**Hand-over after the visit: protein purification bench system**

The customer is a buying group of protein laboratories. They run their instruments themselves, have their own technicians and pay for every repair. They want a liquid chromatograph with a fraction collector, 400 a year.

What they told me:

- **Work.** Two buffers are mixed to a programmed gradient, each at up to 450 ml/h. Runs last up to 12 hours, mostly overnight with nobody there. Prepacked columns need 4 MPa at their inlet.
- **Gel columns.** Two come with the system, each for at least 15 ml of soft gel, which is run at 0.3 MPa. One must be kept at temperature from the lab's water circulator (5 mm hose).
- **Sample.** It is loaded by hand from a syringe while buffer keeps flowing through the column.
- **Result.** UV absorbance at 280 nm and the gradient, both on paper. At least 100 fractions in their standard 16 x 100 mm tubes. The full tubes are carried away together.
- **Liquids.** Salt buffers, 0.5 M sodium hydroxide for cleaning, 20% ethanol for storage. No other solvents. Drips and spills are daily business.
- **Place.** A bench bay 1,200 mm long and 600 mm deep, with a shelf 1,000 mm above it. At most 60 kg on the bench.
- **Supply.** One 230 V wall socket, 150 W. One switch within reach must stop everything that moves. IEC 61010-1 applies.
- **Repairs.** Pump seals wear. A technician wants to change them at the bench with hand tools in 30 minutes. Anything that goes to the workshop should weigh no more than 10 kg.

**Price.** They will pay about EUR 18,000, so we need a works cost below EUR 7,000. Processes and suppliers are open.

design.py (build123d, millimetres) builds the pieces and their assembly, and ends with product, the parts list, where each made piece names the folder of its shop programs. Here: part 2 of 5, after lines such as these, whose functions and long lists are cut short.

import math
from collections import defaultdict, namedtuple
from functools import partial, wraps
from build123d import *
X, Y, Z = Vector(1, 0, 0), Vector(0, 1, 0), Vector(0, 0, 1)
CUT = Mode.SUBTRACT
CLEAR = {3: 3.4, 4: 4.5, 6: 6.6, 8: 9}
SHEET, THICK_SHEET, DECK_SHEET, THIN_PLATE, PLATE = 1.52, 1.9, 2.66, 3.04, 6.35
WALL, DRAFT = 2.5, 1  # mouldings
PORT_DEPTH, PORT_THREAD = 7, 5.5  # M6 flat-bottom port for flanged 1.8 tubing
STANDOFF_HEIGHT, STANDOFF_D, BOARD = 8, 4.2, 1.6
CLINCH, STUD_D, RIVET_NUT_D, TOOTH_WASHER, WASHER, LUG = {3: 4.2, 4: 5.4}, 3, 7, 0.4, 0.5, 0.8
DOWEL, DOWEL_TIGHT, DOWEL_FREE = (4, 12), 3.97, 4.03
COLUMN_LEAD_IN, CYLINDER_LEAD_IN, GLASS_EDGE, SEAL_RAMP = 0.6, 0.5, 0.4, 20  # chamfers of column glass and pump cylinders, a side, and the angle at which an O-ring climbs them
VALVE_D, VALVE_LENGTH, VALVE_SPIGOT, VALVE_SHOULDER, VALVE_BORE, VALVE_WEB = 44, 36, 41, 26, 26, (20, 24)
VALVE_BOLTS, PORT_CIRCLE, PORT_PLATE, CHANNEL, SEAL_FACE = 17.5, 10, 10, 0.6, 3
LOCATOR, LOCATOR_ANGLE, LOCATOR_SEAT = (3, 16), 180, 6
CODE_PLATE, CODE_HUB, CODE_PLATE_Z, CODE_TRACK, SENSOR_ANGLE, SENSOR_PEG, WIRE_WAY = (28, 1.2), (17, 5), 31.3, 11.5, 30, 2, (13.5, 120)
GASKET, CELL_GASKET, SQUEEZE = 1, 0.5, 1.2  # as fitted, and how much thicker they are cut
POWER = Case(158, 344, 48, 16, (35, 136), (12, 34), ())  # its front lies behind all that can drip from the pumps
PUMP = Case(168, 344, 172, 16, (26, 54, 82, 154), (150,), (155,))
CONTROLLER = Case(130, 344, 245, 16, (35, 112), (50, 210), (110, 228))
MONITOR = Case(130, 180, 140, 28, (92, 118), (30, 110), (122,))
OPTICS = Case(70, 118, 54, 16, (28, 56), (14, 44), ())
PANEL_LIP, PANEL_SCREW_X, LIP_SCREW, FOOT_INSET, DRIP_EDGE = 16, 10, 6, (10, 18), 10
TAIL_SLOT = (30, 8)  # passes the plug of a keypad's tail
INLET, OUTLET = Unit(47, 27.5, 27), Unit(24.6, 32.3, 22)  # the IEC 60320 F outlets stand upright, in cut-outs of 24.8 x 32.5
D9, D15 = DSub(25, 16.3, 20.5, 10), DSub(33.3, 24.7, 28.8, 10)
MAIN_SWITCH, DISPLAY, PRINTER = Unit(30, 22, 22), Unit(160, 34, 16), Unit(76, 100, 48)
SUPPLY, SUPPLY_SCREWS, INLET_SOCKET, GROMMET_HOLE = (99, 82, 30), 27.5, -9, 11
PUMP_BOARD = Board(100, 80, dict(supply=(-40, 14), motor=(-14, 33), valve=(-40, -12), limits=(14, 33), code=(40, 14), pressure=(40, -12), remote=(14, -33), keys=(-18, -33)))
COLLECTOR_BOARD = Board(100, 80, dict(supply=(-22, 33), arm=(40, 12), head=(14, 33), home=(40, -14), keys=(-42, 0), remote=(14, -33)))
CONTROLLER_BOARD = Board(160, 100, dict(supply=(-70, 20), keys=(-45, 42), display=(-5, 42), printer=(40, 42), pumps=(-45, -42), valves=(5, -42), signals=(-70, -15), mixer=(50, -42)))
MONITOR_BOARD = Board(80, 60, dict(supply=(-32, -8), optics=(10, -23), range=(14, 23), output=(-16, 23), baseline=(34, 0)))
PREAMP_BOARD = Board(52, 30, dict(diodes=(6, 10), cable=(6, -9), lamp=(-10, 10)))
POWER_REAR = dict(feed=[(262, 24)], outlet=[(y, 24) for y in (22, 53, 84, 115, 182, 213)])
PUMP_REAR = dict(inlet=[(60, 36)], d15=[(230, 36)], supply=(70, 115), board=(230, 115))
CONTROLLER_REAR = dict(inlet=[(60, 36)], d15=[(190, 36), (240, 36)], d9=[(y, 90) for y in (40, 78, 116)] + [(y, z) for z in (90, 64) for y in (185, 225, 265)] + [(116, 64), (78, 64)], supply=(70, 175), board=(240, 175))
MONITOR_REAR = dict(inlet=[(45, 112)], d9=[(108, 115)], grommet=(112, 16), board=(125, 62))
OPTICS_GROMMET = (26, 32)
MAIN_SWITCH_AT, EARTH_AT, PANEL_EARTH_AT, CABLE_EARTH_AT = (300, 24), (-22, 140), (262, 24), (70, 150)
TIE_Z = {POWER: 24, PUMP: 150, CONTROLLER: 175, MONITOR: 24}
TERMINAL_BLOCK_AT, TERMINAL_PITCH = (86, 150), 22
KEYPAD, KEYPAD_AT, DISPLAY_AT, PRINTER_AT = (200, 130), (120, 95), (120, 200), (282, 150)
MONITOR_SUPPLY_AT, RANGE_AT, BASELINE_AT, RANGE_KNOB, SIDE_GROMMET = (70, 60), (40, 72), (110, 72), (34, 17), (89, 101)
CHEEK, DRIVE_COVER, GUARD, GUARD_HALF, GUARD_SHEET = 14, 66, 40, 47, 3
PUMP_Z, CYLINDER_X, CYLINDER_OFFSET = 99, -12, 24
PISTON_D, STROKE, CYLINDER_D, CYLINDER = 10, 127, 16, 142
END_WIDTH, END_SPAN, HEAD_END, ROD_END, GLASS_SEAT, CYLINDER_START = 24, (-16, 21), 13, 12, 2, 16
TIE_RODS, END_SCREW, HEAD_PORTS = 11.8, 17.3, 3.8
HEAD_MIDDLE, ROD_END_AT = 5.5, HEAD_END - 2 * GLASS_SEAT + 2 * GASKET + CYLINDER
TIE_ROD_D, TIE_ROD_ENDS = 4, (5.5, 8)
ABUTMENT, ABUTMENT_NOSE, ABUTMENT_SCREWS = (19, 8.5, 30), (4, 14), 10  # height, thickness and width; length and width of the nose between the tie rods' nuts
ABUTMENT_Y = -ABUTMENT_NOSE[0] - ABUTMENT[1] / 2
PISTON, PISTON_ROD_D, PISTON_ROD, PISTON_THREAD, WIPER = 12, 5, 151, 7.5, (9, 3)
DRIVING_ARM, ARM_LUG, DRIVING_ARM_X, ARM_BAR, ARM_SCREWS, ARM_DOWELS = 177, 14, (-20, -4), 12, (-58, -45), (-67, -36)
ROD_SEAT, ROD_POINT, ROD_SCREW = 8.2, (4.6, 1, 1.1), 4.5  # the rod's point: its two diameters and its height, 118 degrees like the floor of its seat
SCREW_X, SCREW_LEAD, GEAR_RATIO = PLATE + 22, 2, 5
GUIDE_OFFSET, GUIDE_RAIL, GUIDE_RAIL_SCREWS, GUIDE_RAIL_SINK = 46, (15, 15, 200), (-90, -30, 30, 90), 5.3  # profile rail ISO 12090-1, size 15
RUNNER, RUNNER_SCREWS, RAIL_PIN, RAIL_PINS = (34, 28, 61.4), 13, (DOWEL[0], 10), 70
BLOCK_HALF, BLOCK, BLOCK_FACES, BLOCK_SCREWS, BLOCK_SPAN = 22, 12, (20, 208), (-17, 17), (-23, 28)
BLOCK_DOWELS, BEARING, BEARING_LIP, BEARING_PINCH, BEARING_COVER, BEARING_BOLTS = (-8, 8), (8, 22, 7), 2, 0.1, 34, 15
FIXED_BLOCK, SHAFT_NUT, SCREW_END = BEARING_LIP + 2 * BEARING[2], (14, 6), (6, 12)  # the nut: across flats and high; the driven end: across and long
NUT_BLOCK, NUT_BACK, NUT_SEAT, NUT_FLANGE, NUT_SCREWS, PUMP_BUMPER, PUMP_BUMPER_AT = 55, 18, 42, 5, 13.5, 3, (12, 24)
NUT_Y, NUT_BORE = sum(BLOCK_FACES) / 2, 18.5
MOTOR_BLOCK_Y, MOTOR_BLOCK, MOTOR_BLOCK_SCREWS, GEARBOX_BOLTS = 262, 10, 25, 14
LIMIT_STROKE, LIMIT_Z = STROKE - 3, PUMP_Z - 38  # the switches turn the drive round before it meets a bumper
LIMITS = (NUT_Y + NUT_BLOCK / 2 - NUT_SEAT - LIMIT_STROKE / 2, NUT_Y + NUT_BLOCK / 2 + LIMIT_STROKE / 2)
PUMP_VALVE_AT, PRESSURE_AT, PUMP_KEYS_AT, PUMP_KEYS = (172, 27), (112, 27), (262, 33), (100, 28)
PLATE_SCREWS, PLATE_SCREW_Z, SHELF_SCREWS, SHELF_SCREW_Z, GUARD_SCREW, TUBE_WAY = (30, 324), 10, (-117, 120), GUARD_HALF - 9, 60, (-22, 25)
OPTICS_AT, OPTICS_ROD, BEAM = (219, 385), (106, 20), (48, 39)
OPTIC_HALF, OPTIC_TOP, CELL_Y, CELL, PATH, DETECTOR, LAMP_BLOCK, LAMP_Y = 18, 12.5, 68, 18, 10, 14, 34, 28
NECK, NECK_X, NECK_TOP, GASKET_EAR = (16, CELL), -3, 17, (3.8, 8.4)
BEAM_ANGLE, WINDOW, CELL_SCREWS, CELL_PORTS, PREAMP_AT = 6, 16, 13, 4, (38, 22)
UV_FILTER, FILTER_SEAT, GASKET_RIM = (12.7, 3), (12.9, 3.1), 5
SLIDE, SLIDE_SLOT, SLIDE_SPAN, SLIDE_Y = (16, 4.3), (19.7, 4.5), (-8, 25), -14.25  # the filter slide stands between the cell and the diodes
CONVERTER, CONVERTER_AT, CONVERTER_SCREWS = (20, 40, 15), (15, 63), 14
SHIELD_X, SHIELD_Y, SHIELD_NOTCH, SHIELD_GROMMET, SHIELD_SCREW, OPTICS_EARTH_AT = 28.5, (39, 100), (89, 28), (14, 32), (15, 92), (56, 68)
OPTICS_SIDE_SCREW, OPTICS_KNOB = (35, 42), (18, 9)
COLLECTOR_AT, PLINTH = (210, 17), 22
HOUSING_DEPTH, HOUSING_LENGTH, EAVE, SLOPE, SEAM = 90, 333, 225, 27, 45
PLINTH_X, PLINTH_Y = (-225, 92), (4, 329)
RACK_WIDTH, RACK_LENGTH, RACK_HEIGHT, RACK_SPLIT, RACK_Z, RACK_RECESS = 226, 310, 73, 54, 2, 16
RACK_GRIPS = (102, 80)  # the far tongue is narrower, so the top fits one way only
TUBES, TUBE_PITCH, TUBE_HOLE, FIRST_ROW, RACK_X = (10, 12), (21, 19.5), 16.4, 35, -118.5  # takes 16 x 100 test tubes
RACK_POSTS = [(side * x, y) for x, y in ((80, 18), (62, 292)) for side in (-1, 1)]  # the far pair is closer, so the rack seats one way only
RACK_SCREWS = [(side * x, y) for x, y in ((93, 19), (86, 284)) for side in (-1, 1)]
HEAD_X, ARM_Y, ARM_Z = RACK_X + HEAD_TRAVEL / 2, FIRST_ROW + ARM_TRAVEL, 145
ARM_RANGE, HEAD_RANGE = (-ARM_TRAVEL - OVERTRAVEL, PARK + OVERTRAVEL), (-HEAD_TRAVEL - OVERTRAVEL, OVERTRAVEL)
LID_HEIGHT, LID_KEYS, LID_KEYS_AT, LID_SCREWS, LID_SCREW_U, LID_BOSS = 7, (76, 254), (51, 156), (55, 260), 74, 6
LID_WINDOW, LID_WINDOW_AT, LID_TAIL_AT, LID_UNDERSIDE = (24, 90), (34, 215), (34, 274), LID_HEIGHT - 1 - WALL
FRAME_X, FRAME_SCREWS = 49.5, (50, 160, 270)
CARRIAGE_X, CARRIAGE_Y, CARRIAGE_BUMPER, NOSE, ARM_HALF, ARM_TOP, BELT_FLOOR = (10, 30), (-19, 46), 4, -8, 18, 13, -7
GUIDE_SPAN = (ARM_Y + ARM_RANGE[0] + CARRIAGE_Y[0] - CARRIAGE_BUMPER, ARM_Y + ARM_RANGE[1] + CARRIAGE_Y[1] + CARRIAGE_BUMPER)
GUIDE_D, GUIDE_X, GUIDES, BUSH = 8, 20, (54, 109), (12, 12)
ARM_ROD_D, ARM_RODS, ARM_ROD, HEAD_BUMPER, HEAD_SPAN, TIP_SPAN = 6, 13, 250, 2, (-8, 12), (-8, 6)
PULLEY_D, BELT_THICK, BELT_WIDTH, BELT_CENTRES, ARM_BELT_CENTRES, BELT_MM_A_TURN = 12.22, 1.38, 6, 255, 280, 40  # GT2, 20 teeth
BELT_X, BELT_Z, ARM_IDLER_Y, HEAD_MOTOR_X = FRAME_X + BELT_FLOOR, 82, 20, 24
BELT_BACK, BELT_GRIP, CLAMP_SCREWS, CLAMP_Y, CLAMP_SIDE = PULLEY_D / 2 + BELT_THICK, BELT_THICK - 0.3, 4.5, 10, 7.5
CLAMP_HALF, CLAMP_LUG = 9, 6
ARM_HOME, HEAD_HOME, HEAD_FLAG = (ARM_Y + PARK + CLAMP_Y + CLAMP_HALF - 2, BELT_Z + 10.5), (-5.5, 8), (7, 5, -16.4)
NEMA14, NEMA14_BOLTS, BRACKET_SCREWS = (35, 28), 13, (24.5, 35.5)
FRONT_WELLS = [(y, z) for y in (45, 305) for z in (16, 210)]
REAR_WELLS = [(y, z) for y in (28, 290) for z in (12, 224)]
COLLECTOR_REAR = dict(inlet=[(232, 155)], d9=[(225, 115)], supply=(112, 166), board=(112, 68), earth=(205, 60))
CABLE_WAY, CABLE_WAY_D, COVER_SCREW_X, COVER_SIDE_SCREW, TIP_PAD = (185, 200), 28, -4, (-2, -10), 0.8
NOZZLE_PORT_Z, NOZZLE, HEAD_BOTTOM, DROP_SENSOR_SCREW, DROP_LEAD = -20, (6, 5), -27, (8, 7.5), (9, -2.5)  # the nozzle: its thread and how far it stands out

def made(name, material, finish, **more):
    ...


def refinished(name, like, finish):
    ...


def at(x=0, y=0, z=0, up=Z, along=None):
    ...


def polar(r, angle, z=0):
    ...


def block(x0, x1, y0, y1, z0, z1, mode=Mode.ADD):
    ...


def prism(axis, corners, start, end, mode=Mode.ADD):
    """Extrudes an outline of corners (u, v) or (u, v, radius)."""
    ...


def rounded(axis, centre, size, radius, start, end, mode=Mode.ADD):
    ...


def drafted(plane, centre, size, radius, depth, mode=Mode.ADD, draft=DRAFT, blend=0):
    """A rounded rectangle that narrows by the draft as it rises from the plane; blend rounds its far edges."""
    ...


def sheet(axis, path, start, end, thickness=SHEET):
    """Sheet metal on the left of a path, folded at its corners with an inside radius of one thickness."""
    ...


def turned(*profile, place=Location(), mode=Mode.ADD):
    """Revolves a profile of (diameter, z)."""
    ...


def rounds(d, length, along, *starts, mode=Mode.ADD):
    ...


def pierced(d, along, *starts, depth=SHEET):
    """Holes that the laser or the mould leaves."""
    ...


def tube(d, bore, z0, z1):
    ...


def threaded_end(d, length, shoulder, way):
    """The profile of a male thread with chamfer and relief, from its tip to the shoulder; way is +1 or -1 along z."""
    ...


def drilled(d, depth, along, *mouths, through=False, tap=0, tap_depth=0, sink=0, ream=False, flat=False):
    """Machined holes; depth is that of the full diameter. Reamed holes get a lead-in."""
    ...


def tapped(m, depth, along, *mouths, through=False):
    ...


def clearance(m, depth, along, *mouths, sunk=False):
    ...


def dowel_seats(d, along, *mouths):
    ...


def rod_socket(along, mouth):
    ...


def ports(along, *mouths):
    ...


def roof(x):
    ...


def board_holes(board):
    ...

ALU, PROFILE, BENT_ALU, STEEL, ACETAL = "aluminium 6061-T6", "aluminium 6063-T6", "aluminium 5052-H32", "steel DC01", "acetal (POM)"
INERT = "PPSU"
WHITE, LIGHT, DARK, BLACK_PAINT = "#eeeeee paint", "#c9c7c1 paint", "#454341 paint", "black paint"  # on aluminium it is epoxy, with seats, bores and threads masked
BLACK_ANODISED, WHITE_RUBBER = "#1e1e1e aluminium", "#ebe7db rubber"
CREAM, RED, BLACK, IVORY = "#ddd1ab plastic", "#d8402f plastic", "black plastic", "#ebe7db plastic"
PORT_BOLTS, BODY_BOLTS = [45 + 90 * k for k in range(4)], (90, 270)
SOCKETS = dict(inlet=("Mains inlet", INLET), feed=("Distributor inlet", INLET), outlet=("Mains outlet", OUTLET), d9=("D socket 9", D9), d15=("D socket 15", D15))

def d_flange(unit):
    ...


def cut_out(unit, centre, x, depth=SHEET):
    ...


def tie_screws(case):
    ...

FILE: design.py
def wall_fittings(layout, x, depth=SHEET):
    """Holes for the supply's screws."""
    if "supply" in layout:
        y, z = layout["supply"]
        pierced(CLEAR[3], X, (x, y - SUPPLY_SCREWS, z), (x, y + SUPPLY_SCREWS, z), depth=depth)


def standoff_holes(board, centre, x, depth=SHEET):
    pierced(STANDOFF_D, X, *[(x, centre[0] - u, centre[1] + v) for u, v in board_holes(board)], depth=depth)


def chassis(case, rear, board=None, front=SHEET + 0.3):
    """Floor, side lips and rear wall, with the cut-outs for what stands on the wall. A tall wall has return flanges that the cover is screwed to."""
    depth, width, height, lip = case[:4]
    relief, inset, wall = depth - 2 * SHEET - 1, 3 * SHEET + 1, depth - SHEET
    block(front, relief, inset, width - inset, 0, SHEET)
    sheet("X", [(SHEET, lip), (SHEET, 0), (width - SHEET, 0), (width - SHEET, lip)], PANEL_LIP + 3, relief - 2)
    sheet("Y", [(relief, 0), (depth, 0), (depth, lip)], inset, width - inset)
    if case.rear_screws:
        block(wall, depth, inset, width - inset, lip, height - SHEET - 0.7)
        sheet("Z", [(depth - PANEL_LIP, SHEET), (depth, SHEET), (depth, width - SHEET), (depth - PANEL_LIP, width - SHEET)], lip + 2, height - 2 * SHEET - 0.5)
    else:
        rounded("X", (width / 2, (height + SHEET) / 2), (width - 2 * SHEET - 1.2, height - 3 * SHEET - 1.4), 1.5, wall, depth)
    for kind, (_, unit) in SOCKETS.items():
        for centre in rear.get(kind, ()):
            cut_out(unit, centre, wall)
    wall_fittings(rear, wall)
    if board:
        standoff_holes(board, rear["board"], wall)
    if "grommet" in rear:
        pierced(GROMMET_HOLE, X, (wall, *rear["grommet"]))
    if "inlet" in rear or "feed" in rear:
        pierced(STUD_D, Z, (depth + EARTH_AT[0], EARTH_AT[1], 0))
    if case in TIE_Z:
        pierced(CLINCH[3], X, *[(wall, y, z) for y, z in tie_screws(case)])
    for y, way in ((SHEET, Y), (width - SHEET, -Y)):
        pierced(CLINCH[3], way, *[(x, y, z) for x, z in chassis_screws(case)])


def chassis_screws(case):
    return [(x, case.lip - LIP_SCREW) for x in case.floor_screws] + [(case.depth - PANEL_SCREW_X, z) for z in case.rear_screws]


def cover_screws(case, panel_x=PANEL_SCREW_X):
    return chassis_screws(case) + [(panel_x, z) for z in case.panel_screws]


def cover(case, start, end, panel_x=PANEL_SCREW_X):
    sheet("X", [(case.width, 0), (case.width, case.height), (0, case.height), (0, 0)], start, end)
    pierced(CLEAR[3], Y, *[(x, y, z) for x, z in cover_screws(case, panel_x) if start < x < end for y in (0, case.width - SHEET)])


def vents(case, x, count):
    """Slots in the far side."""
    for k in range(count):
        rounded("Y", (x, case.height - 25 - 8 * k), (44, 3), 1.2, case.width - SHEET, case.width, CUT)


def panel(case):
    near, far = SHEET, case.width - SHEET
    sheet("Z", [(PANEL_LIP, far), (0, far), (0, near), (PANEL_LIP, near)], 0, case.height - 2 * SHEET)
    for y, way in ((near, Y), (far, -Y)):
        pierced(CLINCH[3], way, *[(PANEL_SCREW_X, y, z) for z in case.panel_screws])


@made("Distributor chassis", STEEL, DARK)
def make_distributor_chassis():
    with BuildPart() as tray_:
        chassis(POWER, POWER_REAR)
        pierced(CLINCH[3], Z, *[(TERMINAL_BLOCK_AT[0], TERMINAL_BLOCK_AT[1] + side * TERMINAL_PITCH / 2, 0) for side in (-1, 1)])
    return tray_.part


@made("Distributor cover", STEEL, DARK)
def make_distributor_cover():
    with BuildPart() as hood:
        cover(POWER, 0, POWER.depth)
        front, top, inset = -2 * SHEET - 0.5, POWER.height, 2 * SHEET + 1  # a drip edge hangs clear over the panel's seam
        sheet("Y", [(4, top), (front, top), (front, top - DRIP_EDGE)], inset, POWER.width - inset)
    return hood.part


@made("Distributor panel", STEEL, DARK)
def make_distributor_panel():
    with BuildPart() as front:
        panel(POWER)
        cut_out(MAIN_SWITCH, MAIN_SWITCH_AT, 0)
        pierced(STUD_D, X, (0, *PANEL_EARTH_AT))
    return front.part


@made("Controller chassis", STEEL, LIGHT)
def make_controller_chassis():
    with BuildPart() as tray_:
        chassis(CONTROLLER, CONTROLLER_REAR, CONTROLLER_BOARD)
    return tray_.part


@made("Controller cover", STEEL, LIGHT)
def make_controller_cover():
    with BuildPart() as hood:
        cover(CONTROLLER, 0, CONTROLLER.depth)
        vents(CONTROLLER, 75, 8)
    return hood.part


@made("Controller panel", STEEL, DARK)
def make_controller_panel():
    with BuildPart() as front:
        panel(CONTROLLER)
        cut_out(DISPLAY, DISPLAY_AT, 0)
        cut_out(PRINTER, PRINTER_AT, 0)
        rounded("X", KEYPAD_AT, TAIL_SLOT, 1.5, 0, SHEET, CUT)
    return front.part


@made("Monitor chassis", STEEL, LIGHT)
def make_monitor_chassis():
    x, y = MONITOR_SUPPLY_AT
    with BuildPart() as tray_:
        chassis(MONITOR, MONITOR_REAR, MONITOR_BOARD)
        pierced(CLEAR[3], Z, (x, y - SUPPLY_SCREWS, 0), (x, y + SUPPLY_SCREWS, 0))
        pierced(STUD_D, Z, (*CABLE_EARTH_AT, 0))
    return tray_.part


@made("Monitor cover", STEEL, "#d6d5d2 paint")
def make_monitor_cover():
    with BuildPart() as hood:
        cover(MONITOR, 0, MONITOR.depth)
        pierced(GROMMET_HOLE, Y, (SIDE_GROMMET[0], 0, SIDE_GROMMET[1]))
        vents(MONITOR, 70, 6)
    return hood.part


@made("Monitor panel", STEEL, LIGHT)
def make_monitor_panel():
    with BuildPart() as front:
        panel(MONITOR)
        pierced(10.2, X, (0, *RANGE_AT), (0, *BASELINE_AT))
    return front.part


@made("Range knob", ALU, "#a9a59c paint")
def make_range_knob():
    d, height = RANGE_KNOB
    with BuildPart() as knob:
        turned((20, 0), (d, 0), (d, 4), (d - 8, 5.5), (d - 10, height - 1), (d - 12, height), (0, height), (0, 4), (20, 4))
        drilled(6.1, 9, Z, (0, 0, 4))
        tapped(3, 10.5, -X, (d / 2 - 4, 0, 9.5), through=True)
    return knob.part


refinished("Baseline knob", "Range knob", "#a9a59c paint")


# ---------------------------------------------------------------- Optical unit: its blocks have their origin in the middle of the flow cell

OPTIC_FLOOR = SHEET - BEAM[1]
BEAM_WAYS = [Vector(side * math.sin(math.radians(BEAM_ANGLE)), -math.cos(math.radians(BEAM_ANGLE)), 0) for side in (-1, 1)]
LAMP_SCREWS = [(x, CELL / 2 + 26) for x in (-11, 1)]
CONVERTER_BOLTS = [(CONVERTER_AT[0], CONVERTER_AT[1] + side * CONVERTER_SCREWS) for side in (-1, 1)]


def on_beam(way, y):
    """Sample and reference beam both start from one point of the lamp."""
    return Y * LAMP_Y + way * ((y - LAMP_Y) / way.Y)


@made("Optics chassis", STEEL, WHITE)
def make_optics_chassis():
    with BuildPart() as tray_:
        chassis(OPTICS, dict(grommet=OPTICS_GROMMET))
        pierced(9, X, (OPTICS.depth - SHEET, *OPTICS_ROD))
        pierced(CLEAR[3], Z, *[(BEAM[0] + x, CELL_Y + y, 0) for x, y in LAMP_SCREWS])
        pierced(CLEAR[3], Z, *[(x, y, 0) for x, y in (*CONVERTER_BOLTS, SHIELD_SCREW)])
        pierced(STUD_D, Z, (*OPTICS_EARTH_AT, 0))
        pierced(STANDOFF_D, Z, *[(PREAMP_AT[0] + u, PREAMP_AT[1] + v, 0) for u, v in board_holes(PREAMP_BOARD)])
    return tray_.part


@made("Optics cover", STEEL, WHITE)
def make_optics_cover():
    with BuildPart() as hood:
        cover(OPTICS, 0, OPTICS.depth)
        pierced(CLEAR[3], Y, (OPTICS_SIDE_SCREW[0], 0, OPTICS_SIDE_SCREW[1]))
        rounded("Z", (BEAM[0] + NECK_X, CELL_Y), (NECK[0] + 1.2, NECK[1] + 1.2), 2, OPTICS.height - SHEET, OPTICS.height, CUT)
        rounded("Z", (BEAM[0], CELL_Y + SLIDE_Y), (SLIDE[0] + 1.2, SLIDE[1] + 1.2), 1, OPTICS.height - SHEET, OPTICS.height, CUT)
    return hood.part


@made("Optics panel", STEEL, WHITE)
def make_optics_panel():
    x, z = OPTICS_SIDE_SCREW
    with BuildPart() as front:
        panel(OPTICS)
        block(PANEL_LIP, x + 7, SHEET, 2 * SHEET, z - 8, OPTICS.height - 2 * SHEET)
        pierced(CLINCH[3], Y, (x, SHEET, z))
    return front.part


@made("Lamp shield", STEEL, "zinc steel")
def make_lamp_shield():
    (near, far), front, relief = SHIELD_Y, SHEET + 0.7, 2 * SHEET + 1
    low, top, foot = SHEET + relief, OPTICS.height - SHEET - 0.7, near + relief + 0.5
    with BuildPart() as shield:  # with the lamp block it walls the converter and the lamp's leads off from the cell, the diodes and their amplifier
        sheet("Z", [(front, near), (SHIELD_X, near), (SHIELD_X, far)], low, top)
        block(front, SHIELD_X - relief, near, near + SHEET, SHEET + 0.3, low)
        sheet("Y", [(front, SHEET), (SHIELD_X, SHEET), (SHIELD_X, low)], foot, far)
        block(SHIELD_X - SHEET, SHIELD_X, SHIELD_NOTCH[0], far, SHIELD_NOTCH[1], top, CUT)
        pierced(GROMMET_HOLE, Y, (SHIELD_GROMMET[0], near, SHIELD_GROMMET[1]))
        pierced(CLEAR[3], Z, *[(x, y, SHEET) for x, y in CONVERTER_BOLTS])
        pierced(CLINCH[3], Z, (*SHIELD_SCREW, SHEET))
    return shield.part


@made("Lamp block", ALU, BLACK_ANODISED)
def make_lamp_block():
    face = CELL / 2
    with BuildPart() as holder:
        rounded("Z", (0, face + LAMP_BLOCK / 2), (2 * OPTIC_HALF, LAMP_BLOCK), 1, OPTIC_FLOOR, OPTIC_TOP)
        drilled(7, 28, X, (-OPTIC_HALF, LAMP_Y, 0))
        for way in BEAM_WAYS:
            drilled(2, LAMP_Y - face - 2.5, -way, on_beam(way, face - 0.2), through=True)
        tapped(3, 9, Y, (-CELL_SCREWS, face, 0), (CELL_SCREWS, face, 0))
        rod_socket(-X, (OPTIC_HALF, OPTICS_ROD[0] - CELL_Y, OPTICS_ROD[1] - BEAM[1]))
        tapped(3, 7.5, Z, *[(x, y, OPTIC_FLOOR) for x, y in LAMP_SCREWS])
        tapped(3, OPTIC_TOP - 3, -Z, (-13, LAMP_Y, OPTIC_TOP), through=True)
    return holder.part


@made("Flow cell", INERT, BLACK)
def make_flow_cell():
    half, sample = CELL / 2, BEAM_WAYS[0]
    with BuildPart() as cell:  # its neck stands out through the cover, so the tubes are changed, and leak, outside the case
        rounded("Y", (0, 0), (2 * OPTIC_HALF, 2 * OPTIC_TOP), 1, -half, half)
        rounded("Z", (NECK_X, 0), NECK, 2, OPTIC_TOP, NECK_TOP)
        for side in (-1, 1):
            pierced(WINDOW + 0.2, Y * side, (0, side * PATH / 2, 0), depth=half - PATH / 2)
            pierced(GASKET_EAR[0] + 0.2, Y * side, (0, side * PATH / 2, -GASKET_EAR[1]), depth=half - PATH / 2)
        for way in BEAM_WAYS:
            drilled(2, PATH + 0.5, way, on_beam(way, PATH / 2 + 0.2), through=True)
        clearance(3, CELL, Y, (-CELL_SCREWS, -half, 0), (CELL_SCREWS, -half, 0))
        inlets = [on_beam(sample, y) for y in (-CELL_PORTS, CELL_PORTS)]
        ports(-Z, *[p + Z * NECK_TOP for p in inlets])
        drilled(1, NECK_TOP - PORT_DEPTH - 0.2, -Z, *[p + Z * (NECK_TOP - PORT_DEPTH) for p in inlets])
    return cell.part


@made("Cell gasket", "rubber EPDM", WHITE_RUBBER)
def make_cell_gasket():
    with BuildPart() as gasket:  # the ear keeps its holes on the beams
        rounds(WINDOW, CELL_GASKET * SQUEEZE, Z, (0, 0, 0))
        rounds(GASKET_EAR[0], CELL_GASKET * SQUEEZE, Z, (0, GASKET_EAR[1], 0))
        pierced(3, Z, (-3, 0, 0), (3, 0, 0), depth=CELL_GASKET * SQUEEZE)
    return gasket.part


@made("Neck gasket", "rubber EPDM", "black rubber")
def make_neck_gasket():
    (left, right), (near, far) = (SLIDE[0] / 2 * side - NECK_X for side in (-1, 1)), (SLIDE_Y + SLIDE[1] / 2 * side for side in (-1, 1))
    xs, ys = (-NECK[0] / 2 - GASKET_RIM, right + GASKET_RIM), (near - GASKET_RIM, NECK[1] / 2 + GASKET_RIM)
    with BuildPart() as gasket:  # round the cell's neck and the filter slide, it keeps spills and stray light out of the case
        rounded("Z", (sum(xs) / 2, sum(ys) / 2), (xs[1] - xs[0], ys[1] - ys[0]), GASKET_RIM, 0, GASKET * SQUEEZE)
        rounded("Z", (0, 0), NECK, 2, 0, GASKET * SQUEEZE, CUT)
        block(left, right, near, far, 0, GASKET * SQUEEZE, CUT)
    return gasket.part


DIODE_X = round(abs(on_beam(BEAM_WAYS[0], -CELL / 2 - DETECTOR / 2).X), 1)


@made("Detector block", ALU, BLACK_ANODISED)
def make_detector_block():
    face, back = -CELL / 2, -CELL / 2 - DETECTOR
    with BuildPart() as holder:
        rounded("Y", (0, 0), (2 * OPTIC_HALF, 2 * OPTIC_TOP), 1, back, face)
        pierced(FILTER_SEAT[0], -Y, (0, face, 0), depth=face - SLIDE_Y)
        with BuildSketch(Plane.XY.offset(OPTIC_TOP)) as slot:
            with Locations((0, SLIDE_Y)):
                SlotOverall(*SLIDE_SLOT)
        extrude(slot.sketch, SLIDE_SPAN[0] - OPTIC_TOP, mode=CUT)
        drilled(4.8, DETECTOR, Y, (-DIODE_X, back, 0), (DIODE_X, back, 0), through=True)
        clearance(3, DETECTOR, Y, (-CELL_SCREWS, back, 0), (CELL_SCREWS, back, 0))
    return holder.part


@made("Filter slide", ALU, BLACK_ANODISED)
def make_filter_slide():
    (low, high), half = SLIDE_SPAN, SLIDE[1] / 2
    with BuildPart() as slide:  # one for each wavelength, 254, 280 or 405 nm; it stands on the floor of its slot, and is drawn out through the cover
        rounded("Y", (0, (low + high) / 2), (SLIDE[0], high - low), 1, -half, half)
        pierced(FILTER_SEAT[0], -Y, (0, half, 0), depth=FILTER_SEAT[1])
        drilled(3.4, SLIDE[1] - FILTER_SEAT[1], Y, (-DIODE_X, -half, 0), (DIODE_X, -half, 0), through=True)
    return slide.part


# ---------------------------------------------------------------- Pump

def cylinder_frames():
    """The two cylinders lie opposed, one over the other; y runs from the head end to the rod."""
    return [at(CYLINDER_X, CYLINDER_START, PUMP_Z + CYLINDER_OFFSET), at(CYLINDER_X, PUMP.width - CYLINDER_START, PUMP_Z - CYLINDER_OFFSET, up=-Z)]


def shelf_frames():
    return [at(0, PUMP.width / 2, PUMP_Z), at(0, PUMP.width / 2, PUMP_Z, up=-Z)]


def spot(frame, *point):
    return (frame * Location(point)).position


END_SCREWS = (HEAD_MIDDLE, ROD_END_AT + ROD_END / 2)
BLOCK_MIDDLES = (BLOCK_FACES[0] - BLOCK / 2, BLOCK_FACES[1] + FIXED_BLOCK / 2, MOTOR_BLOCK_Y + MOTOR_BLOCK / 2)
BLOCK_BOLTS = [(y, PUMP_Z + z) for y in BLOCK_MIDDLES[:2] for z in BLOCK_SCREWS]
MOTOR_BOLTS = [(BLOCK_MIDDLES[2], PUMP_Z + side * MOTOR_BLOCK_SCREWS) for side in (-1, 1)]
BLOCK_PINS = [(y, PUMP_Z + z) for y in BLOCK_MIDDLES for z in BLOCK_DOWELS]
RAIL_STOPS = [(NUT_Y + side * RAIL_PINS, PUMP_Z + GUIDE_OFFSET - (GUIDE_RAIL[0] + RAIL_PIN[0]) / 2) for side in (-1, 1)]  # the rail's datum edge lies on these two pins
HEAD_PINS = (ABUTMENT_Y, HEAD_MIDDLE)
RAIL_BOLTS = [(NUT_Y + y, PUMP_Z + GUIDE_OFFSET) for y in GUIDE_RAIL_SCREWS]
RUNNER_BOLTS = [(i * RUNNER_SCREWS, j * RUNNER_SCREWS) for i in (-1, 1) for j in (-1, 1)]
PUMP_VALVE_FRAME = at(PLATE, *PUMP_VALVE_AT, up=X)


@made("Pump plate", ALU, DARK)
def make_pump_plate():
    near, far, top = SHEET, PUMP.width - SHEET, PUMP.height - SHEET - 0.2
    with BuildPart() as plate:
        prism("X", [(near, 0), (far, 0), (far, top, 3), (near, top, 3)], 0, PLATE)
        rounded("X", (NUT_Y + 6, PUMP_Z), (NUT_SEAT + STROKE + 5, 11), 1, 0, PLATE, CUT)
        rounded("X", PUMP_KEYS_AT, TAIL_SLOT, 3, 0, PLATE, CUT)
        pierced(VALVE_BORE + 0.6, X, (0, *PUMP_VALVE_AT), depth=PLATE)
        clearance(3, PLATE, -X, *[spot(PUMP_VALVE_FRAME, *polar(VALVE_BOLTS, a)) for a in (*PORT_BOLTS, LOCATOR_ANGLE)])
        clearance(3, PLATE, X, *[(0, y, PLATE_SCREW_Z) for y in PLATE_SCREWS])
        clearance(3, PLATE, X, *[spot(PUMP_VALVE_FRAME, *polar(VALVE_BOLTS, a, -PLATE)) for a in BODY_BOLTS], sunk=True)
        tapped(3, PLATE, X, *[spot(f, -CYLINDER_X, y, END_SCREW) for f in cylinder_frames() for y in END_SCREWS], through=True)
        pins = [spot(f, PLATE - CYLINDER_X, y, 0) for f in cylinder_frames() for y in HEAD_PINS] + [(PLATE, y, z) for y, z in BLOCK_PINS + RAIL_STOPS]
        drilled(DOWEL_TIGHT, PLATE, -X, *pins, through=True, ream=True)  # reamed in one set-up, so that screw, rail and cylinders lie parallel
        tapped(4, PLATE, -X, *[spot(f, PLATE - CYLINDER_X, ABUTMENT_Y, side * ABUTMENT_SCREWS) for f in cylinder_frames() for side in (-1, 1)], through=True)
        tapped(4, PLATE, -X, *[(PLATE, y, z) for y, z in BLOCK_BOLTS + MOTOR_BOLTS + RAIL_BOLTS], through=True)
        tapped(3, PLATE, -X, *[(PLATE, y, LIMIT_Z - 5) for y in LIMITS], through=True)
        tapped(3, PLATE, X, *[spot(f, 0, y, SHELF_SCREW_Z) for f in shelf_frames() for y in SHELF_SCREWS], through=True)
        tapped(10, PLATE, X, (0, *PRESSURE_AT), through=True)
        for y, way in ((near, Y), (far, -Y)):
            tapped(3, 5.5, way, (PLATE / 2, y, PUMP.panel_screws[0]))
    return plate.part


@made("Pump chassis", STEEL, LIGHT)
def make_pump_chassis():
    with BuildPart() as tray_:
        chassis(PUMP, PUMP_REAR, PUMP_BOARD, front=PLATE + 2 * SHEET + 1)
        for y in PLATE_SCREWS:
            sheet("Y", [(PLATE, PUMP.lip), (PLATE, 0), (PLATE + 8, 0)], y - 12, y + 12)
            pierced(CLINCH[3], X, (PLATE, y, PLATE_SCREW_Z))
    return tray_.part

@made("Drive cover", STEEL, DARK)
def make_drive_cover():
    with BuildPart() as hood:
        cover(PUMP, -CHEEK, DRIVE_COVER, PLATE / 2)
    return hood.part


@made("Pump cover", STEEL, LIGHT)
def make_pump_cover():
    with BuildPart() as hood:
        cover(PUMP, DRIVE_COVER + 0.3, PUMP.depth, PLATE / 2)
        vents(PUMP, 118, 7)
    return hood.part


@made("Rod cover", STEEL, BLACK_PAINT)
def make_rod_cover():
    front, top, half, relief = GUARD_SHEET - GUARD, GUARD_HALF, PUMP.width / 2 - 7, 2 * SHEET + 1
    with BuildPart() as shelf:
        block(front + relief, -relief, -half, half, top - SHEET, top)
        for y in SHELF_SCREWS:
            sheet("Y", [(0, top - 14), (0, top), (-10, top)], y - 22, y + 22)
        sheet("Y", [(front + 10, top), (front, top), (front, top - 14)], GUARD_SCREW - 15, GUARD_SCREW + 15)
        pierced(GROMMET_HOLE, -Z, *[(TUBE_WAY[0], side * TUBE_WAY[1], top) for side in (-1, 1)])
        pierced(CLEAR[3], -X, *[(0, y, SHELF_SCREW_Z) for y in SHELF_SCREWS])
        pierced(CLINCH[3], X, (front, GUARD_SCREW, SHELF_SCREW_Z))
    return shelf.part


refinished("Tubing cover", "Rod cover", BLACK_PAINT)


@made("Safety cover", "acrylic", "#1a1a1a plastic")
def make_safety_cover():
    half, back = PUMP.width / 2, -CHEEK - 0.3
    with BuildPart() as guard:  # smoked acrylic
        sheet("Z", [(back, half), (-GUARD, half), (-GUARD, -half), (back, -half)], -GUARD_HALF, GUARD_HALF, GUARD_SHEET)
        pierced(CLEAR[3], X, *[(-GUARD, side * GUARD_SCREW, side * SHELF_SCREW_Z) for side in (-1, 1)], depth=GUARD_SHEET)
    return guard.part


def end_piece(length):
    low, high = END_SPAN
    rounded("Y", (0, (low + high) / 2), (END_WIDTH, high - low), 1, 0, length)


@made("Head end", INERT, BLACK)
def make_head_end():
    half, floor = END_WIDTH / 2, HEAD_END - GLASS_SEAT
    with BuildPart() as end:
        end_piece(HEAD_END)
        pierced(CYLINDER_D + 0.1, Y, (0, floor, 0), depth=GLASS_SEAT)
        drilled(TIE_ROD_D + 0.1, HEAD_END, -Y, (0, HEAD_END, -TIE_RODS), (0, HEAD_END, TIE_RODS), through=True)
        for z in (-HEAD_PORTS, HEAD_PORTS):
            ports(X, (-half, HEAD_MIDDLE, z))
            drilled(1.2, half - PORT_DEPTH, X, (PORT_DEPTH - half, HEAD_MIDDLE, z))
            drilled(1.2, floor - HEAD_MIDDLE + 0.3, -Y, (0, floor, z))
        with BuildSketch(Plane.YZ.offset(half)) as slot:  # the dowel only sets its height, and leaves the piston's thrust to the abutment
            with Locations((HEAD_MIDDLE, 0)):
                SlotCenterToCenter(1, DOWEL[0] + 0.1)
        extrude(slot.sketch, -DOWEL[1] / 2 - 0.5, mode=CUT)
        clearance(3, END_WIDTH, X, (-half, HEAD_MIDDLE, END_SCREW))
    return end.part


@made("Abutment", ALU, BLACK_PAINT)
def make_abutment():
    (height, thickness, width), (nose, nose_width), foot = ABUTMENT, ABUTMENT_NOSE, -CYLINDER_X
    with BuildPart() as post:  # origin on the cylinder's axis, in the head end's face: it takes the piston's thrust there, 2.1 MPa at the most, and the moment goes into metal
        rounded("Y", (foot - height / 2, 0), (height, width), 1, -nose - thickness, -nose)
        rounded("Y", (foot - height / 2, 0), (height, nose_width), 1, -nose, 0)
        dowel_seats(DOWEL_FREE, -X, (foot, ABUTMENT_Y, 0))
        clearance(4, height, -X, *[(foot, ABUTMENT_Y, side * ABUTMENT_SCREWS) for side in (-1, 1)])
    return post.part


@made("Rod end", INERT, BLACK)
def make_rod_end():
    half, middle = END_WIDTH / 2, ROD_END / 2
    with BuildPart() as end:
        end_piece(ROD_END)
        pierced(CYLINDER_D + 0.1, Y, (0, 0, 0), depth=GLASS_SEAT)
        drilled(6.5, ROD_END - GLASS_SEAT, Y, (0, GLASS_SEAT, 0), through=True)
        drilled(WIPER[0], WIPER[1], -Y, (0, ROD_END, 0), flat=True, ream=True)
        tapped(3, ROD_END, Y, (0, 0, -TIE_RODS), (0, 0, TIE_RODS), through=True)
        ports(X, (-half, middle, 0))
        drilled(1.2, 2.5, X, (PORT_DEPTH - half, middle, 0), through=True)
        drilled(4.4, END_WIDTH, X, (-half, middle, END_SCREW), through=True)  # wide, for the scatter of the cylinder's length
    return end.part


@made("Cylinder gasket", "rubber EPDM", WHITE_RUBBER)
def make_cylinder_gasket():
    with BuildPart() as gasket:
        tube(CYLINDER_D, PISTON_D + 2 * CYLINDER_LEAD_IN, 0, GASKET * SQUEEZE)
    return gasket.part


@made("Tie rod", "stainless steel 303", "stainless steel")
def make_tie_rod():
    with BuildPart() as rod:
        turned(*threaded_end(3, TIE_ROD_ENDS[0], 2, -1), (TIE_ROD_D, 2), (TIE_ROD_D, ROD_END_AT), *threaded_end(3, TIE_ROD_ENDS[1], ROD_END_AT, 1)[::-1])
    return rod.part


@made("Piston head", INERT, "#c9b48f plastic")
def make_piston_head():
    d = PISTON_D - 0.1
    with BuildPart() as head:
        turned((0, 0), (d - 0.8, 0), (d, 0.4), (d, 1.5), (7.6, 1.5), (7.6, 3.5), (d, 3.5), (d, PISTON - 0.4), (d - 0.8, PISTON), (0, PISTON))
        tapped(3, PISTON_THREAD + 0.5, -Z, (0, 0, PISTON))
    return head.part


@made("Piston rod", "titanium grade 2", "titanium")
def make_piston_rod():
    (point, tip, rise), shoulder = ROD_POINT, PISTON_ROD - ROD_POINT[2] - 1
    with BuildPart() as rod:
        turned(*threaded_end(3, PISTON_THREAD, 0, -1), (PISTON_ROD_D, 0), (PISTON_ROD_D, shoulder - 0.2), (point, shoulder), (point, PISTON_ROD - rise), (tip, PISTON_ROD), (0, PISTON_ROD))
    return rod.part


@made("Driving arm", ALU, LIGHT)
def make_driving_arm():
    (front, back), end, bar, tip = DRIVING_ARM_X, DRIVING_ARM / 2, ARM_BAR / 2, CYLINDER_OFFSET + 7
    half = [(end, -bar, 3), (end, tip, 2), (end - ARM_LUG, tip, 2), (end - ARM_LUG, bar, 3.5)]
    with BuildPart() as arm:
        prism("X", half + [(-y, -z, r) for y, z, r in half], front, back)
        for side in (-1, 1):  # the floor of each seat pushes its rod and sets its place; the stop screw only draws it back
            drilled(PISTON_ROD_D + 0.03, ROD_SEAT, Y * side, (CYLINDER_X, side * (end - ARM_LUG), side * CYLINDER_OFFSET), ream=True)
            tapped(5, CYLINDER_X - front, X, (front, side * (end - ARM_LUG + ROD_SCREW), side * CYLINDER_OFFSET), through=True)
        clearance(4, back - front, X, *[(front, y, 0) for y in ARM_SCREWS])
        dowel_seats(DOWEL_FREE, -X, *[(back, y, 0) for y in ARM_DOWELS])
    return arm.part


@made("Nut block", ALU, LIGHT)
def make_nut_block():
    half, tongue, vane, top, seat = NUT_BLOCK / 2, DRIVING_ARM_X[1] - SCREW_X, PLATE + 7 - SCREW_X, GUIDE_OFFSET + RUNNER[0] / 2 + 1, PLATE + RUNNER[1] - SCREW_X
    with BuildPart() as nut:  # origin on the screw; the upper leg lies on the runner, the tongue passes the front plate, the vane runs through the limit switches
        prism("Y", [(NUT_BACK, -20), (NUT_BACK, top), (seat, top), (seat, 20, 6.4), (-16, 20), (-16, 4.5, 6.4), (tongue, 4.5), (tongue, -4.5), (-16, -4.5, 6.4), (-16, -29), (vane + 1.5, -29), (vane + 1.5, -20)], half - NUT_SEAT, half)
        block(seat, NUT_BACK, -half, half, 20, top)
        drilled(NUT_BORE, NUT_SEAT, Y, (0, half - NUT_SEAT, 0), through=True)  # the ball nut centres itself on the screw, and its flange is tightened once the runner is fixed
        tapped(4, 8, Y, (0, half - NUT_SEAT, -NUT_SCREWS), (0, half - NUT_SEAT, NUT_SCREWS))
        clearance(4, NUT_BACK - seat, -X, *[(NUT_BACK, y, GUIDE_OFFSET + z) for y, z in RUNNER_BOLTS])
        tapped(4, 10, X, *[(tongue, PUMP.width / 2 + y - NUT_Y, 0) for y in ARM_SCREWS])
        drilled(DOWEL_TIGHT, DOWEL[1] / 2, X, *[(tongue, PUMP.width / 2 + y - NUT_Y, 0) for y in ARM_DOWELS], ream=True)
    return nut.part


def bearing_block(start, end):
    """Origin on the screw, in the inner face; two dowels place it on the plate."""
    (low, high), middle = BLOCK_SPAN, (start + end) / 2
    rounded("Y", (0, (low + high) / 2), (2 * BLOCK_HALF, high - low), 2, start, end)
    clearance(4, 2 * BLOCK_HALF, -X, *[(BLOCK_HALF, middle, z) for z in BLOCK_SCREWS])
    dowel_seats(DOWEL_FREE, X, *[(-BLOCK_HALF, middle, z) for z in BLOCK_DOWELS])


@made("Bearing block", ALU, "aluminium")
def make_bearing_block():
    seat = BEARING[2] + 1
    with BuildPart() as holder:
        bearing_block(-BLOCK, 0)
        drilled(BEARING[1] + 0.01, seat, -Y, (0, 0, 0), flat=True, ream=True)  # 608 bearing, H7: it floats, 1 off the floor, and takes no thrust
        drilled(18, BLOCK - seat, -Y, (0, -seat, 0), through=True)
    return holder.part


@made("Fixed bearing block", ALU, "aluminium")
def make_fixed_bearing_block():
    back = FIXED_BLOCK - BEARING_PINCH
    with BuildPart() as holder:
        bearing_block(0, FIXED_BLOCK)
        block(-BLOCK_HALF, BLOCK_HALF, back, FIXED_BLOCK, *BLOCK_SPAN, CUT)  # the rings stand proud, so the cover clamps them on the lip
        drilled(BEARING[1] + 0.01, back - BEARING_LIP, -Y, (0, back, 0), flat=True, ream=True)  # pair of 708 bearings, H7
        drilled(18, BEARING_LIP, -Y, (0, BEARING_LIP, 0), through=True)
        tapped(3, 8.5, -Y, *[(p.X, back, p.Y) for p in (polar(BEARING_BOLTS, a) for a in PORT_BOLTS)])
    return holder.part


@made("Bearing cover", STEEL, "zinc steel")
def make_bearing_cover():
    with BuildPart() as ring:
        rounded("Z", (0, 0), (BEARING_COVER, BEARING_COVER), 4, 0, THIN_PLATE)
        pierced(18, Z, (0, 0, 0), depth=THIN_PLATE)
        pierced(CLEAR[3], Z, *[polar(BEARING_BOLTS, a) for a in PORT_BOLTS], depth=THIN_PLATE)
    return ring.part


@made("Motor block", ALU, "aluminium")
def make_motor_block():
    with BuildPart() as holder:
        rounded("Y", (0, 0), (2 * BLOCK_HALF, 2 * MOTOR_BLOCK_SCREWS + 12), 2, 0, MOTOR_BLOCK)
        drilled(22.03, MOTOR_BLOCK, -Y, (0, MOTOR_BLOCK, 0), through=True, ream=True)  # pilot of a 36 mm gearbox
        drilled(3.2, MOTOR_BLOCK, -Y, *[(p.X, MOTOR_BLOCK, p.Y) for p in (polar(GEARBOX_BOLTS, a) for a in PORT_BOLTS)], through=True)
        clearance(4, 2 * BLOCK_HALF, -X, *[(BLOCK_HALF, MOTOR_BLOCK / 2, side * MOTOR_BLOCK_SCREWS) for side in (-1, 1)])
        dowel_seats(DOWEL_FREE, X, *[(-BLOCK_HALF, MOTOR_BLOCK / 2, z) for z in BLOCK_DOWELS])
    return holder.part


# ---------------------------------------------------------------- Collector

PLINTH_FLOOR = SHEET - PLINTH
FRAME_BACK = FRAME_X + THICK_SHEET
FRAME_FOOT_X = FRAME_X + 15
LID_FRAME = at(0, 0, EAVE, up=Z.rotate(Axis.Y, -SLOPE), along=X.rotate(Axis.Y, -SLOPE))
LID_WIDTH = round(HOUSING_DEPTH / math.cos(math.radians(SLOPE)))
ARM_MOTOR_Y = ARM_IDLER_Y + ARM_BELT_CENTRES
TIP_X = HEAD_MOTOR_X - BELT_CENTRES


@made("Collector base", "stainless steel 304", "#8d857a stainless steel")
def make_collector_base():
    (x0, x1), (y0, y1), floor, relief = PLINTH_X, PLINTH_Y, -PLINTH, 2 * SHEET + 1
    with BuildPart() as pan:  # spills run out at its corners, under the electrics
        sheet("Y", [(x0, -1), (x0, floor), (x1, floor), (x1, -1)], y0 + relief, y1 - relief)
        sheet("X", [(y0, -1), (y0, floor), (y1, floor), (y1, -1)], x0 + relief, x1 - relief)
        pierced(CLEAR[3], Z, *[(RACK_X + x, y, floor) for x, y in RACK_POSTS], *[(FRAME_FOOT_X, y, floor) for y in FRAME_SCREWS])
    return pan.part


@made("Collector frame", STEEL, "zinc steel")
def make_collector_frame():
    t, (near, far), layout, drop = THICK_SHEET, GUIDE_SPAN, COLLECTOR_REAR, LID_BOSS / math.cos(math.radians(SLOPE))
    with BuildPart() as frame:
        sheet("Y", [(78, roof(78) - drop), (FRAME_X, roof(FRAME_X) - drop), (FRAME_X, PLINTH_FLOOR), (75, PLINTH_FLOOR)], near + t + 2, far - t - 2, t)
        sheet("Z", [(8, near - t), (FRAME_BACK, near - t), (FRAME_BACK, far + t), (8, far + t)], GUIDES[0] - 14, GUIDES[1] + 13, t)
        pierced(CLEAR[4], Y, *[(GUIDE_X, y, z) for y in (near - t, far) for z in GUIDES], depth=t)
        pierced(20, X, (FRAME_X, ARM_MOTOR_Y, BELT_Z), depth=t)
        pierced(CABLE_WAY_D, X, (FRAME_X, *CABLE_WAY), depth=t)
        pierced(SENSOR_PEG, X, (FRAME_X, *ARM_HOME), depth=t)
        wall_fittings(layout, FRAME_X, t)
        standoff_holes(COLLECTOR_BOARD, layout["board"], FRAME_X, t)
        pierced(STUD_D, X, (FRAME_X, *layout["earth"]), depth=t)
        pierced(CLINCH[3], X, *[(FRAME_X, y, z) for y, z in FRONT_WELLS + REAR_WELLS + [(ARM_IDLER_Y, BELT_Z)]], depth=t)
        pierced(CLINCH[4], X, *[(FRAME_X, ARM_MOTOR_Y, BELT_Z + z) for z in BRACKET_SCREWS], depth=t)
        pierced(CLINCH[3], Z, *[(FRAME_FOOT_X, y, PLINTH_FLOOR) for y in FRAME_SCREWS], depth=t)
        pierced(CLEAR[3], -Plane(LID_FRAME).z_dir, *[spot(LID_FRAME, LID_SCREW_U, y, -LID_BOSS) for y in LID_SCREWS], depth=t)
    return frame.part


def shell_plane(way):
    return Plane((SEAM, 0, 0), x_dir=Y * way.X, z_dir=way)


def shell_outside(way):
    """The skin of the front (-X) or rear (+X) half of the housing, from the seam outward."""
    height, rear = roof(HOUSING_DEPTH) + 2, way.X > 0
    with BuildPart() as skin:
        drafted(shell_plane(way), (way.X * HOUSING_LENGTH / 2, height / 2), (HOUSING_LENGTH, height), 0, HOUSING_DEPTH - SEAM if rear else SEAM)
        outer = skin.faces().sort_by(Axis((0, 0, 0), way))[-1]
        fillet([e for e in outer.edges() if abs(e.tangent_at(0.5).Z) > 0.9], 4)
        if not rear:
            split(bisect_by=Plane(LID_FRAME), keep=Keep.BOTTOM)
    return skin.part


def well(place, depth):
    """A tower that a screw goes down into."""
    turned((0, 1), (13.5, 1), (12, depth), (0, depth), place=place)


def well_hollow(place, depth):
    turned((0, 0), (9.5, 0), (8, depth - 2), (CLEAR[3], depth - 2), (CLEAR[3], depth), (0, depth), place=place)


def shell_wells(way, wells):
    """The hollows of the screw wells, which reach from the outside to the frame."""
    face, floor = (HOUSING_DEPTH, FRAME_BACK) if way.X > 0 else (0, FRAME_X)
    with BuildPart() as hollows:
        for y, z in wells:
            well_hollow(at(face, y, z, up=-way), abs(face - floor))
    return hollows.part


def shell(way, wells):
    face, floor = (HOUSING_DEPTH, FRAME_BACK) if way.X > 0 else (0, FRAME_X)
    add(shell_outside(way))
    with BuildPart(mode=Mode.PRIVATE) as room:
        drafted(shell_plane(way), (way.X * HOUSING_LENGTH / 2, EAVE / 2), (HOUSING_LENGTH - 2 * WALL, 3 * EAVE), 0, abs(face - SEAM) - WALL)
        fillet([e for e in room.faces().sort_by(Axis((0, 0, 0), way))[-1].edges() if abs(e.tangent_at(0.5).Z) > 0.9], 1.5)
    add(room.part, mode=CUT)
    for y, z in wells:
        well(at(face, y, z, up=-way), abs(face - floor))
    add(shell_wells(way, wells), mode=CUT)


@made("Front shell", "ABS V0", CREAM)
def make_front_shell():
    with BuildPart() as half:
        shell(-X, FRONT_WELLS)
        rounded("X", (ARM_Y + sum(ARM_RANGE) / 2, ARM_Z), (ARM_RANGE[1] - ARM_RANGE[0] + 2 * ARM_HALF + 4, 2 * ARM_TOP + 4), 2, 0, WALL, CUT)
        for y in {y for _, y in RACK_POSTS}:  # it slides off over the rack's posts
            rounded("X", (y, 0), (14, 15), 2, 0, WALL, CUT)
    return half.part


@made("Rear shell", "ABS V0", CREAM)
def make_rear_shell():
    with BuildPart() as half:
        shell(X, REAR_WELLS)
        split(bisect_by=Plane(LID_FRAME), keep=Keep.BOTTOM)
        for kind, size in (("inlet", (INLET.width, INLET.height)), ("d9", d_flange(D9))):  # the wall is thinned for the sockets
            unit, centre = SOCKETS[kind][1], COLLECTOR_REAR[kind][0]
            rounded("X", centre, (size[0] + 8, size[1] + 6), 2, HOUSING_DEPTH - WALL, HOUSING_DEPTH - SHEET, CUT)
            cut_out(unit, centre, HOUSING_DEPTH - SHEET)
    return half.part


def lid_outside():
    with BuildPart() as skin:
        drafted(Plane.XY, (LID_WIDTH / 2, HOUSING_LENGTH / 2), (LID_WIDTH, HOUSING_LENGTH), 4, LID_HEIGHT, draft=3, blend=2.5)
        rounded("Z", LID_KEYS_AT, (LID_KEYS[0] + 0.6, LID_KEYS[1] + 0.6), 2, LID_HEIGHT - 1, LID_HEIGHT, CUT)
    return skin.part


@made("Lid", "ABS V0", "#ebe4cc plastic")
def make_lid():
    under = LID_UNDERSIDE
    with BuildPart() as lid:
        add(lid_outside())
        drafted(Plane.XY, (LID_WIDTH / 2, HOUSING_LENGTH / 2), (LID_WIDTH - 2 * WALL, HOUSING_LENGTH - 2 * WALL), 2, LID_HEIGHT - WALL, CUT, draft=3, blend=1)
        rounded("Z", LID_KEYS_AT, (LID_KEYS[0] + 5, LID_KEYS[1] + 5), 4, under, LID_HEIGHT - WALL)
        for y in LID_SCREWS:
            turned((2.4, -LID_BOSS), (5.8, -LID_BOSS), (6.1, under), (2.2, under), place=at(LID_SCREW_U, y))
        rounded("Z", LID_WINDOW_AT, LID_WINDOW, 1.5, under, LID_HEIGHT, CUT)
        rounded("Z", LID_TAIL_AT, TAIL_SLOT, 1.5, under, LID_HEIGHT, CUT)
    return lid.part


def tube_places():
    return [((i - (TUBES[0] - 1) / 2) * TUBE_PITCH[0], FIRST_ROW + j * TUBE_PITCH[1]) for i in range(TUBES[0]) for j in range(TUBES[1])]


RACK_TONGUE = 17


def rack_top_outside():
    grown = 2 * RACK_TONGUE * math.tan(math.radians(DRAFT))
    with BuildPart() as skin:
        drafted(Plane.XY.offset(RACK_SPLIT - RACK_TONGUE), (0, RACK_LENGTH / 2), (RACK_WIDTH + grown, RACK_LENGTH + grown), 5, RACK_HEIGHT - RACK_SPLIT + RACK_TONGUE, blend=3)
    return skin.part


@made("Rack top", "PP", "#e6dab6 plastic")
def make_rack_top():
    low, grown, side = RACK_SPLIT - RACK_TONGUE, 2 * RACK_TONGUE * math.tan(math.radians(DRAFT)) - 2 * WALL, RACK_WIDTH / 2 + 5
    with BuildPart() as top:
        add(rack_top_outside())
        drafted(Plane.XY.offset(low), (0, RACK_LENGTH / 2), (RACK_WIDTH + grown, RACK_LENGTH + grown), 3, RACK_HEIGHT - WALL - low, CUT, blend=1)
        for grip, span in zip(RACK_GRIPS, ((-5, RACK_LENGTH / 2), (RACK_LENGTH / 2, RACK_LENGTH + 5))):  # a tongue is left at each end: the fingers hook under it
            for way in (-1, 1):
                prism("Y", [(way * side, low), (way * side, RACK_SPLIT), (way * grip / 2, RACK_SPLIT), (way * (grip / 2 - 1), low)], *span, CUT)
        for x, y in RACK_SCREWS:
            turned((2.4, RACK_SPLIT), (5.8, RACK_SPLIT), (6.1, RACK_HEIGHT - WALL), (2.2, RACK_HEIGHT - WALL), place=at(x, y))
        pierced(TUBE_HOLE, -Z, *[(x, y, RACK_HEIGHT) for x, y in tube_places()], depth=WALL)
    return top.part


def rack_tray_body(inset):
    """The tray's outside, or its room when inset by the wall: a recess at each end takes the tongue of the top, and the fingers behind it."""
    rim = Plane((0, 0, RACK_SPLIT), x_dir=X, z_dir=-Z)
    with BuildPart() as body:
        drafted(rim, (0, -RACK_LENGTH / 2), (RACK_WIDTH - 2 * inset, RACK_LENGTH + 4 - 2 * inset), 5 - inset, RACK_SPLIT - inset)
        for grip, y in zip(RACK_GRIPS, (0, RACK_LENGTH)):
            drafted(Plane.XY, (0, y), (grip + 3 + 2 * inset, 2 * (RACK_RECESS + inset)), 0, RACK_SPLIT, CUT)
    return body.part


def rack_wells():
    with BuildPart() as hollows:
        for x, y in RACK_SCREWS:
            well_hollow(at(x, y), RACK_SPLIT)
    return hollows.part


@made("Rack tray", "PP", CREAM)
def make_rack_tray():
    with BuildPart() as tray_:
        add(rack_tray_body(0))
        add(rack_tray_body(WALL), mode=CUT)
        for x, y in RACK_SCREWS:
            well(at(x, y), RACK_SPLIT)
        add(rack_wells(), mode=CUT)
        pierced(9, Z, *[(x, y, 0) for x, y in tube_places()], depth=WALL)  # seats of the tubes
        pierced(7.5, Z, *[(x, y, 0) for x, y in RACK_POSTS], depth=WALL)
    return tray_.part


@made("Rack post", ACETAL, BLACK)
def make_rack_post():
    top = RACK_Z - PLINTH_FLOOR
    with BuildPart() as post:
        turned((0, 0), (11, 0), (12, 0.5), (12, top), (6, top), (6, top + 2.5), (3, top + 4), (0, top + 4))
        tapped(3, 8, Z, (0, 0, 0))
    return post.part


def belt_channel(x0, x1):
    block(x0, x1, -8.6, 8.6, BELT_FLOOR, ARM_TOP, CUT)


@made("Carriage", ALU, "aluminium")
def make_carriage():
    (front, back), (near, far), low, lug = CARRIAGE_X, CARRIAGE_Y, GUIDES[0] - 10 - ARM_Z, BELT_Z + BELT_BACK - ARM_Z
    with BuildPart() as carriage:  # origin on the middle line of the arm
        block(front, back, near, far, low, ARM_TOP)
        block(NOSE, front, -ARM_HALF, ARM_HALF, -ARM_TOP, ARM_TOP)
        block(back, BELT_X + 4, CLAMP_Y - CLAMP_HALF, CLAMP_Y + CLAMP_HALF, lug, lug + CLAMP_LUG)
        belt_channel(NOSE, back)
        for z in GUIDES:
            drilled(BUSH[0], far - near, Y, (GUIDE_X, near, z - ARM_Z), through=True, ream=True)
        for side in (-1, 1):
            drilled(ARM_ROD_D + 0.02, 25, X, (NOSE, side * ARM_RODS, 0), ream=True)
            tapped(3, ARM_TOP - 2, -Z, (NOSE + 4, side * ARM_RODS, ARM_TOP), through=True)
        tapped(4, 10, -Z, *[(HEAD_MOTOR_X, y, ARM_TOP) for y in BRACKET_SCREWS])
        clearance(3, CLAMP_LUG, -Z, *[(BELT_X - CLAMP_SIDE, CLAMP_Y + side * CLAMP_SCREWS, lug + CLAMP_LUG) for side in (-1, 1)], (COVER_SCREW_X, 0, BELT_FLOOR))
        drilled(SENSOR_PEG, 2, Z, (*HEAD_HOME, -ARM_TOP))
    return carriage.part


@made("Arm tip", ALU, LIGHT)
def make_arm_tip():
    front, back = TIP_SPAN
    with BuildPart() as tip:  # origin on the idler
        rounded("Z", ((front + back) / 2, 0), (back - front, 2 * ARM_HALF), 2, -15, ARM_TOP)
        rounded("Z", ((front + back) / 2, TIP_PAD / 2), (back - front, 2 * ARM_HALF + TIP_PAD), 2, -15, -5)
        belt_channel(front, back)
        tapped(3, 7, -Y, (COVER_SIDE_SCREW[0], ARM_HALF + TIP_PAD, COVER_SIDE_SCREW[1]))
        tapped(3, 15 + BELT_FLOOR, Z, (0, 0, -15), through=True)
        for side in (-1, 1):
            drilled(ARM_ROD_D + 0.02, 10, -X, (back, side * ARM_RODS, 0), ream=True)
            tapped(3, ARM_TOP - 2, -Z, (2, side * ARM_RODS, ARM_TOP), through=True)
    return tip.part


HEAD_MIDDLE_X = sum(HEAD_SPAN) / 2


@made("Drop head", ACETAL, CREAM)
def make_drop_head():
    (front, back), (reach, side_y, flag_top) = HEAD_SPAN, HEAD_FLAG
    with BuildPart() as head:  # origin over the nozzle, between the rods
        block(front, back, -ARM_HALF, ARM_HALF, -15, 7)
        block(front, back, -6, 12, HEAD_BOTTOM, -15)
        prism("Z", [(front, -6), (back, -6), (back, side_y, 6.5), (back + reach, side_y), (back + reach, 12), (front, 12)], HEAD_BOTTOM, flag_top)
        block(front, back, -8.6, BELT_BACK, -11, 7, CUT)
        drilled(ARM_ROD_D + 0.03, back - front, X, (front, ARM_RODS, 0), through=True, ream=True)
        drilled(ARM_ROD_D + 0.3, back - front, X, (front, -ARM_RODS, 0), through=True)  # only keeps it from turning
        drilled(3, -11 - HEAD_BOTTOM, Z, (*DROP_LEAD, HEAD_BOTTOM), through=True)
        clearance(3, ARM_HALF - BELT_BACK, -Y, *[(HEAD_MIDDLE_X + side * CLAMP_SCREWS, ARM_HALF, -CLAMP_SIDE) for side in (-1, 1)], sunk=True)
        ports(-Y, (0, 12, NOZZLE_PORT_Z))
        drilled(1.2, 12 - PORT_DEPTH, -Y, (0, 12 - PORT_DEPTH, NOZZLE_PORT_Z))
        tapped(3, NOZZLE[0] + 0.8, Z, (0, 0, HEAD_BOTTOM))
        tapped(3, 7, Z, (*DROP_SENSOR_SCREW, HEAD_BOTTOM))
    return head.part


@made("Belt clamp", ALU, "aluminium")
def make_belt_clamp():
    with BuildPart() as clamp:  # z = 0 squeezes the belt by 0.3 before the step beside it seats
        block(-CLAMP_HALF, CLAMP_HALF, -10.5, 3.5, -5, 0)
        block(-CLAMP_HALF, CLAMP_HALF, -10.5, -3.6, 0, BELT_GRIP)
        tapped(3, 5 + BELT_GRIP, -Z, (-CLAMP_SCREWS, -CLAMP_SIDE, BELT_GRIP), (CLAMP_SCREWS, -CLAMP_SIDE, BELT_GRIP), through=True)
    return clamp.part


NEMA14_HOLES = [(i * NEMA14_BOLTS, j * NEMA14_BOLTS) for i in (-1, 1) for j in (-1, 1)]


@made("Motor bracket", BENT_ALU, "aluminium")
def make_motor_bracket():
    with BuildPart() as bracket:  # NEMA 14 face; the slots tension the belt
        with BuildSketch():
            with Locations((0, 11.5)):
                RectangleRounded(38, 61, 3)
            Circle(11.1, mode=CUT)
            with Locations(*[(0, y) for y in BRACKET_SCREWS]):
                SlotCenterToCenter(4, CLEAR[4], mode=CUT)
        extrude(amount=THIN_PLATE)
        clearance(3, THIN_PLATE, Z, *[(x, y, 0) for x, y in NEMA14_HOLES], sunk=True)
    return bracket.part
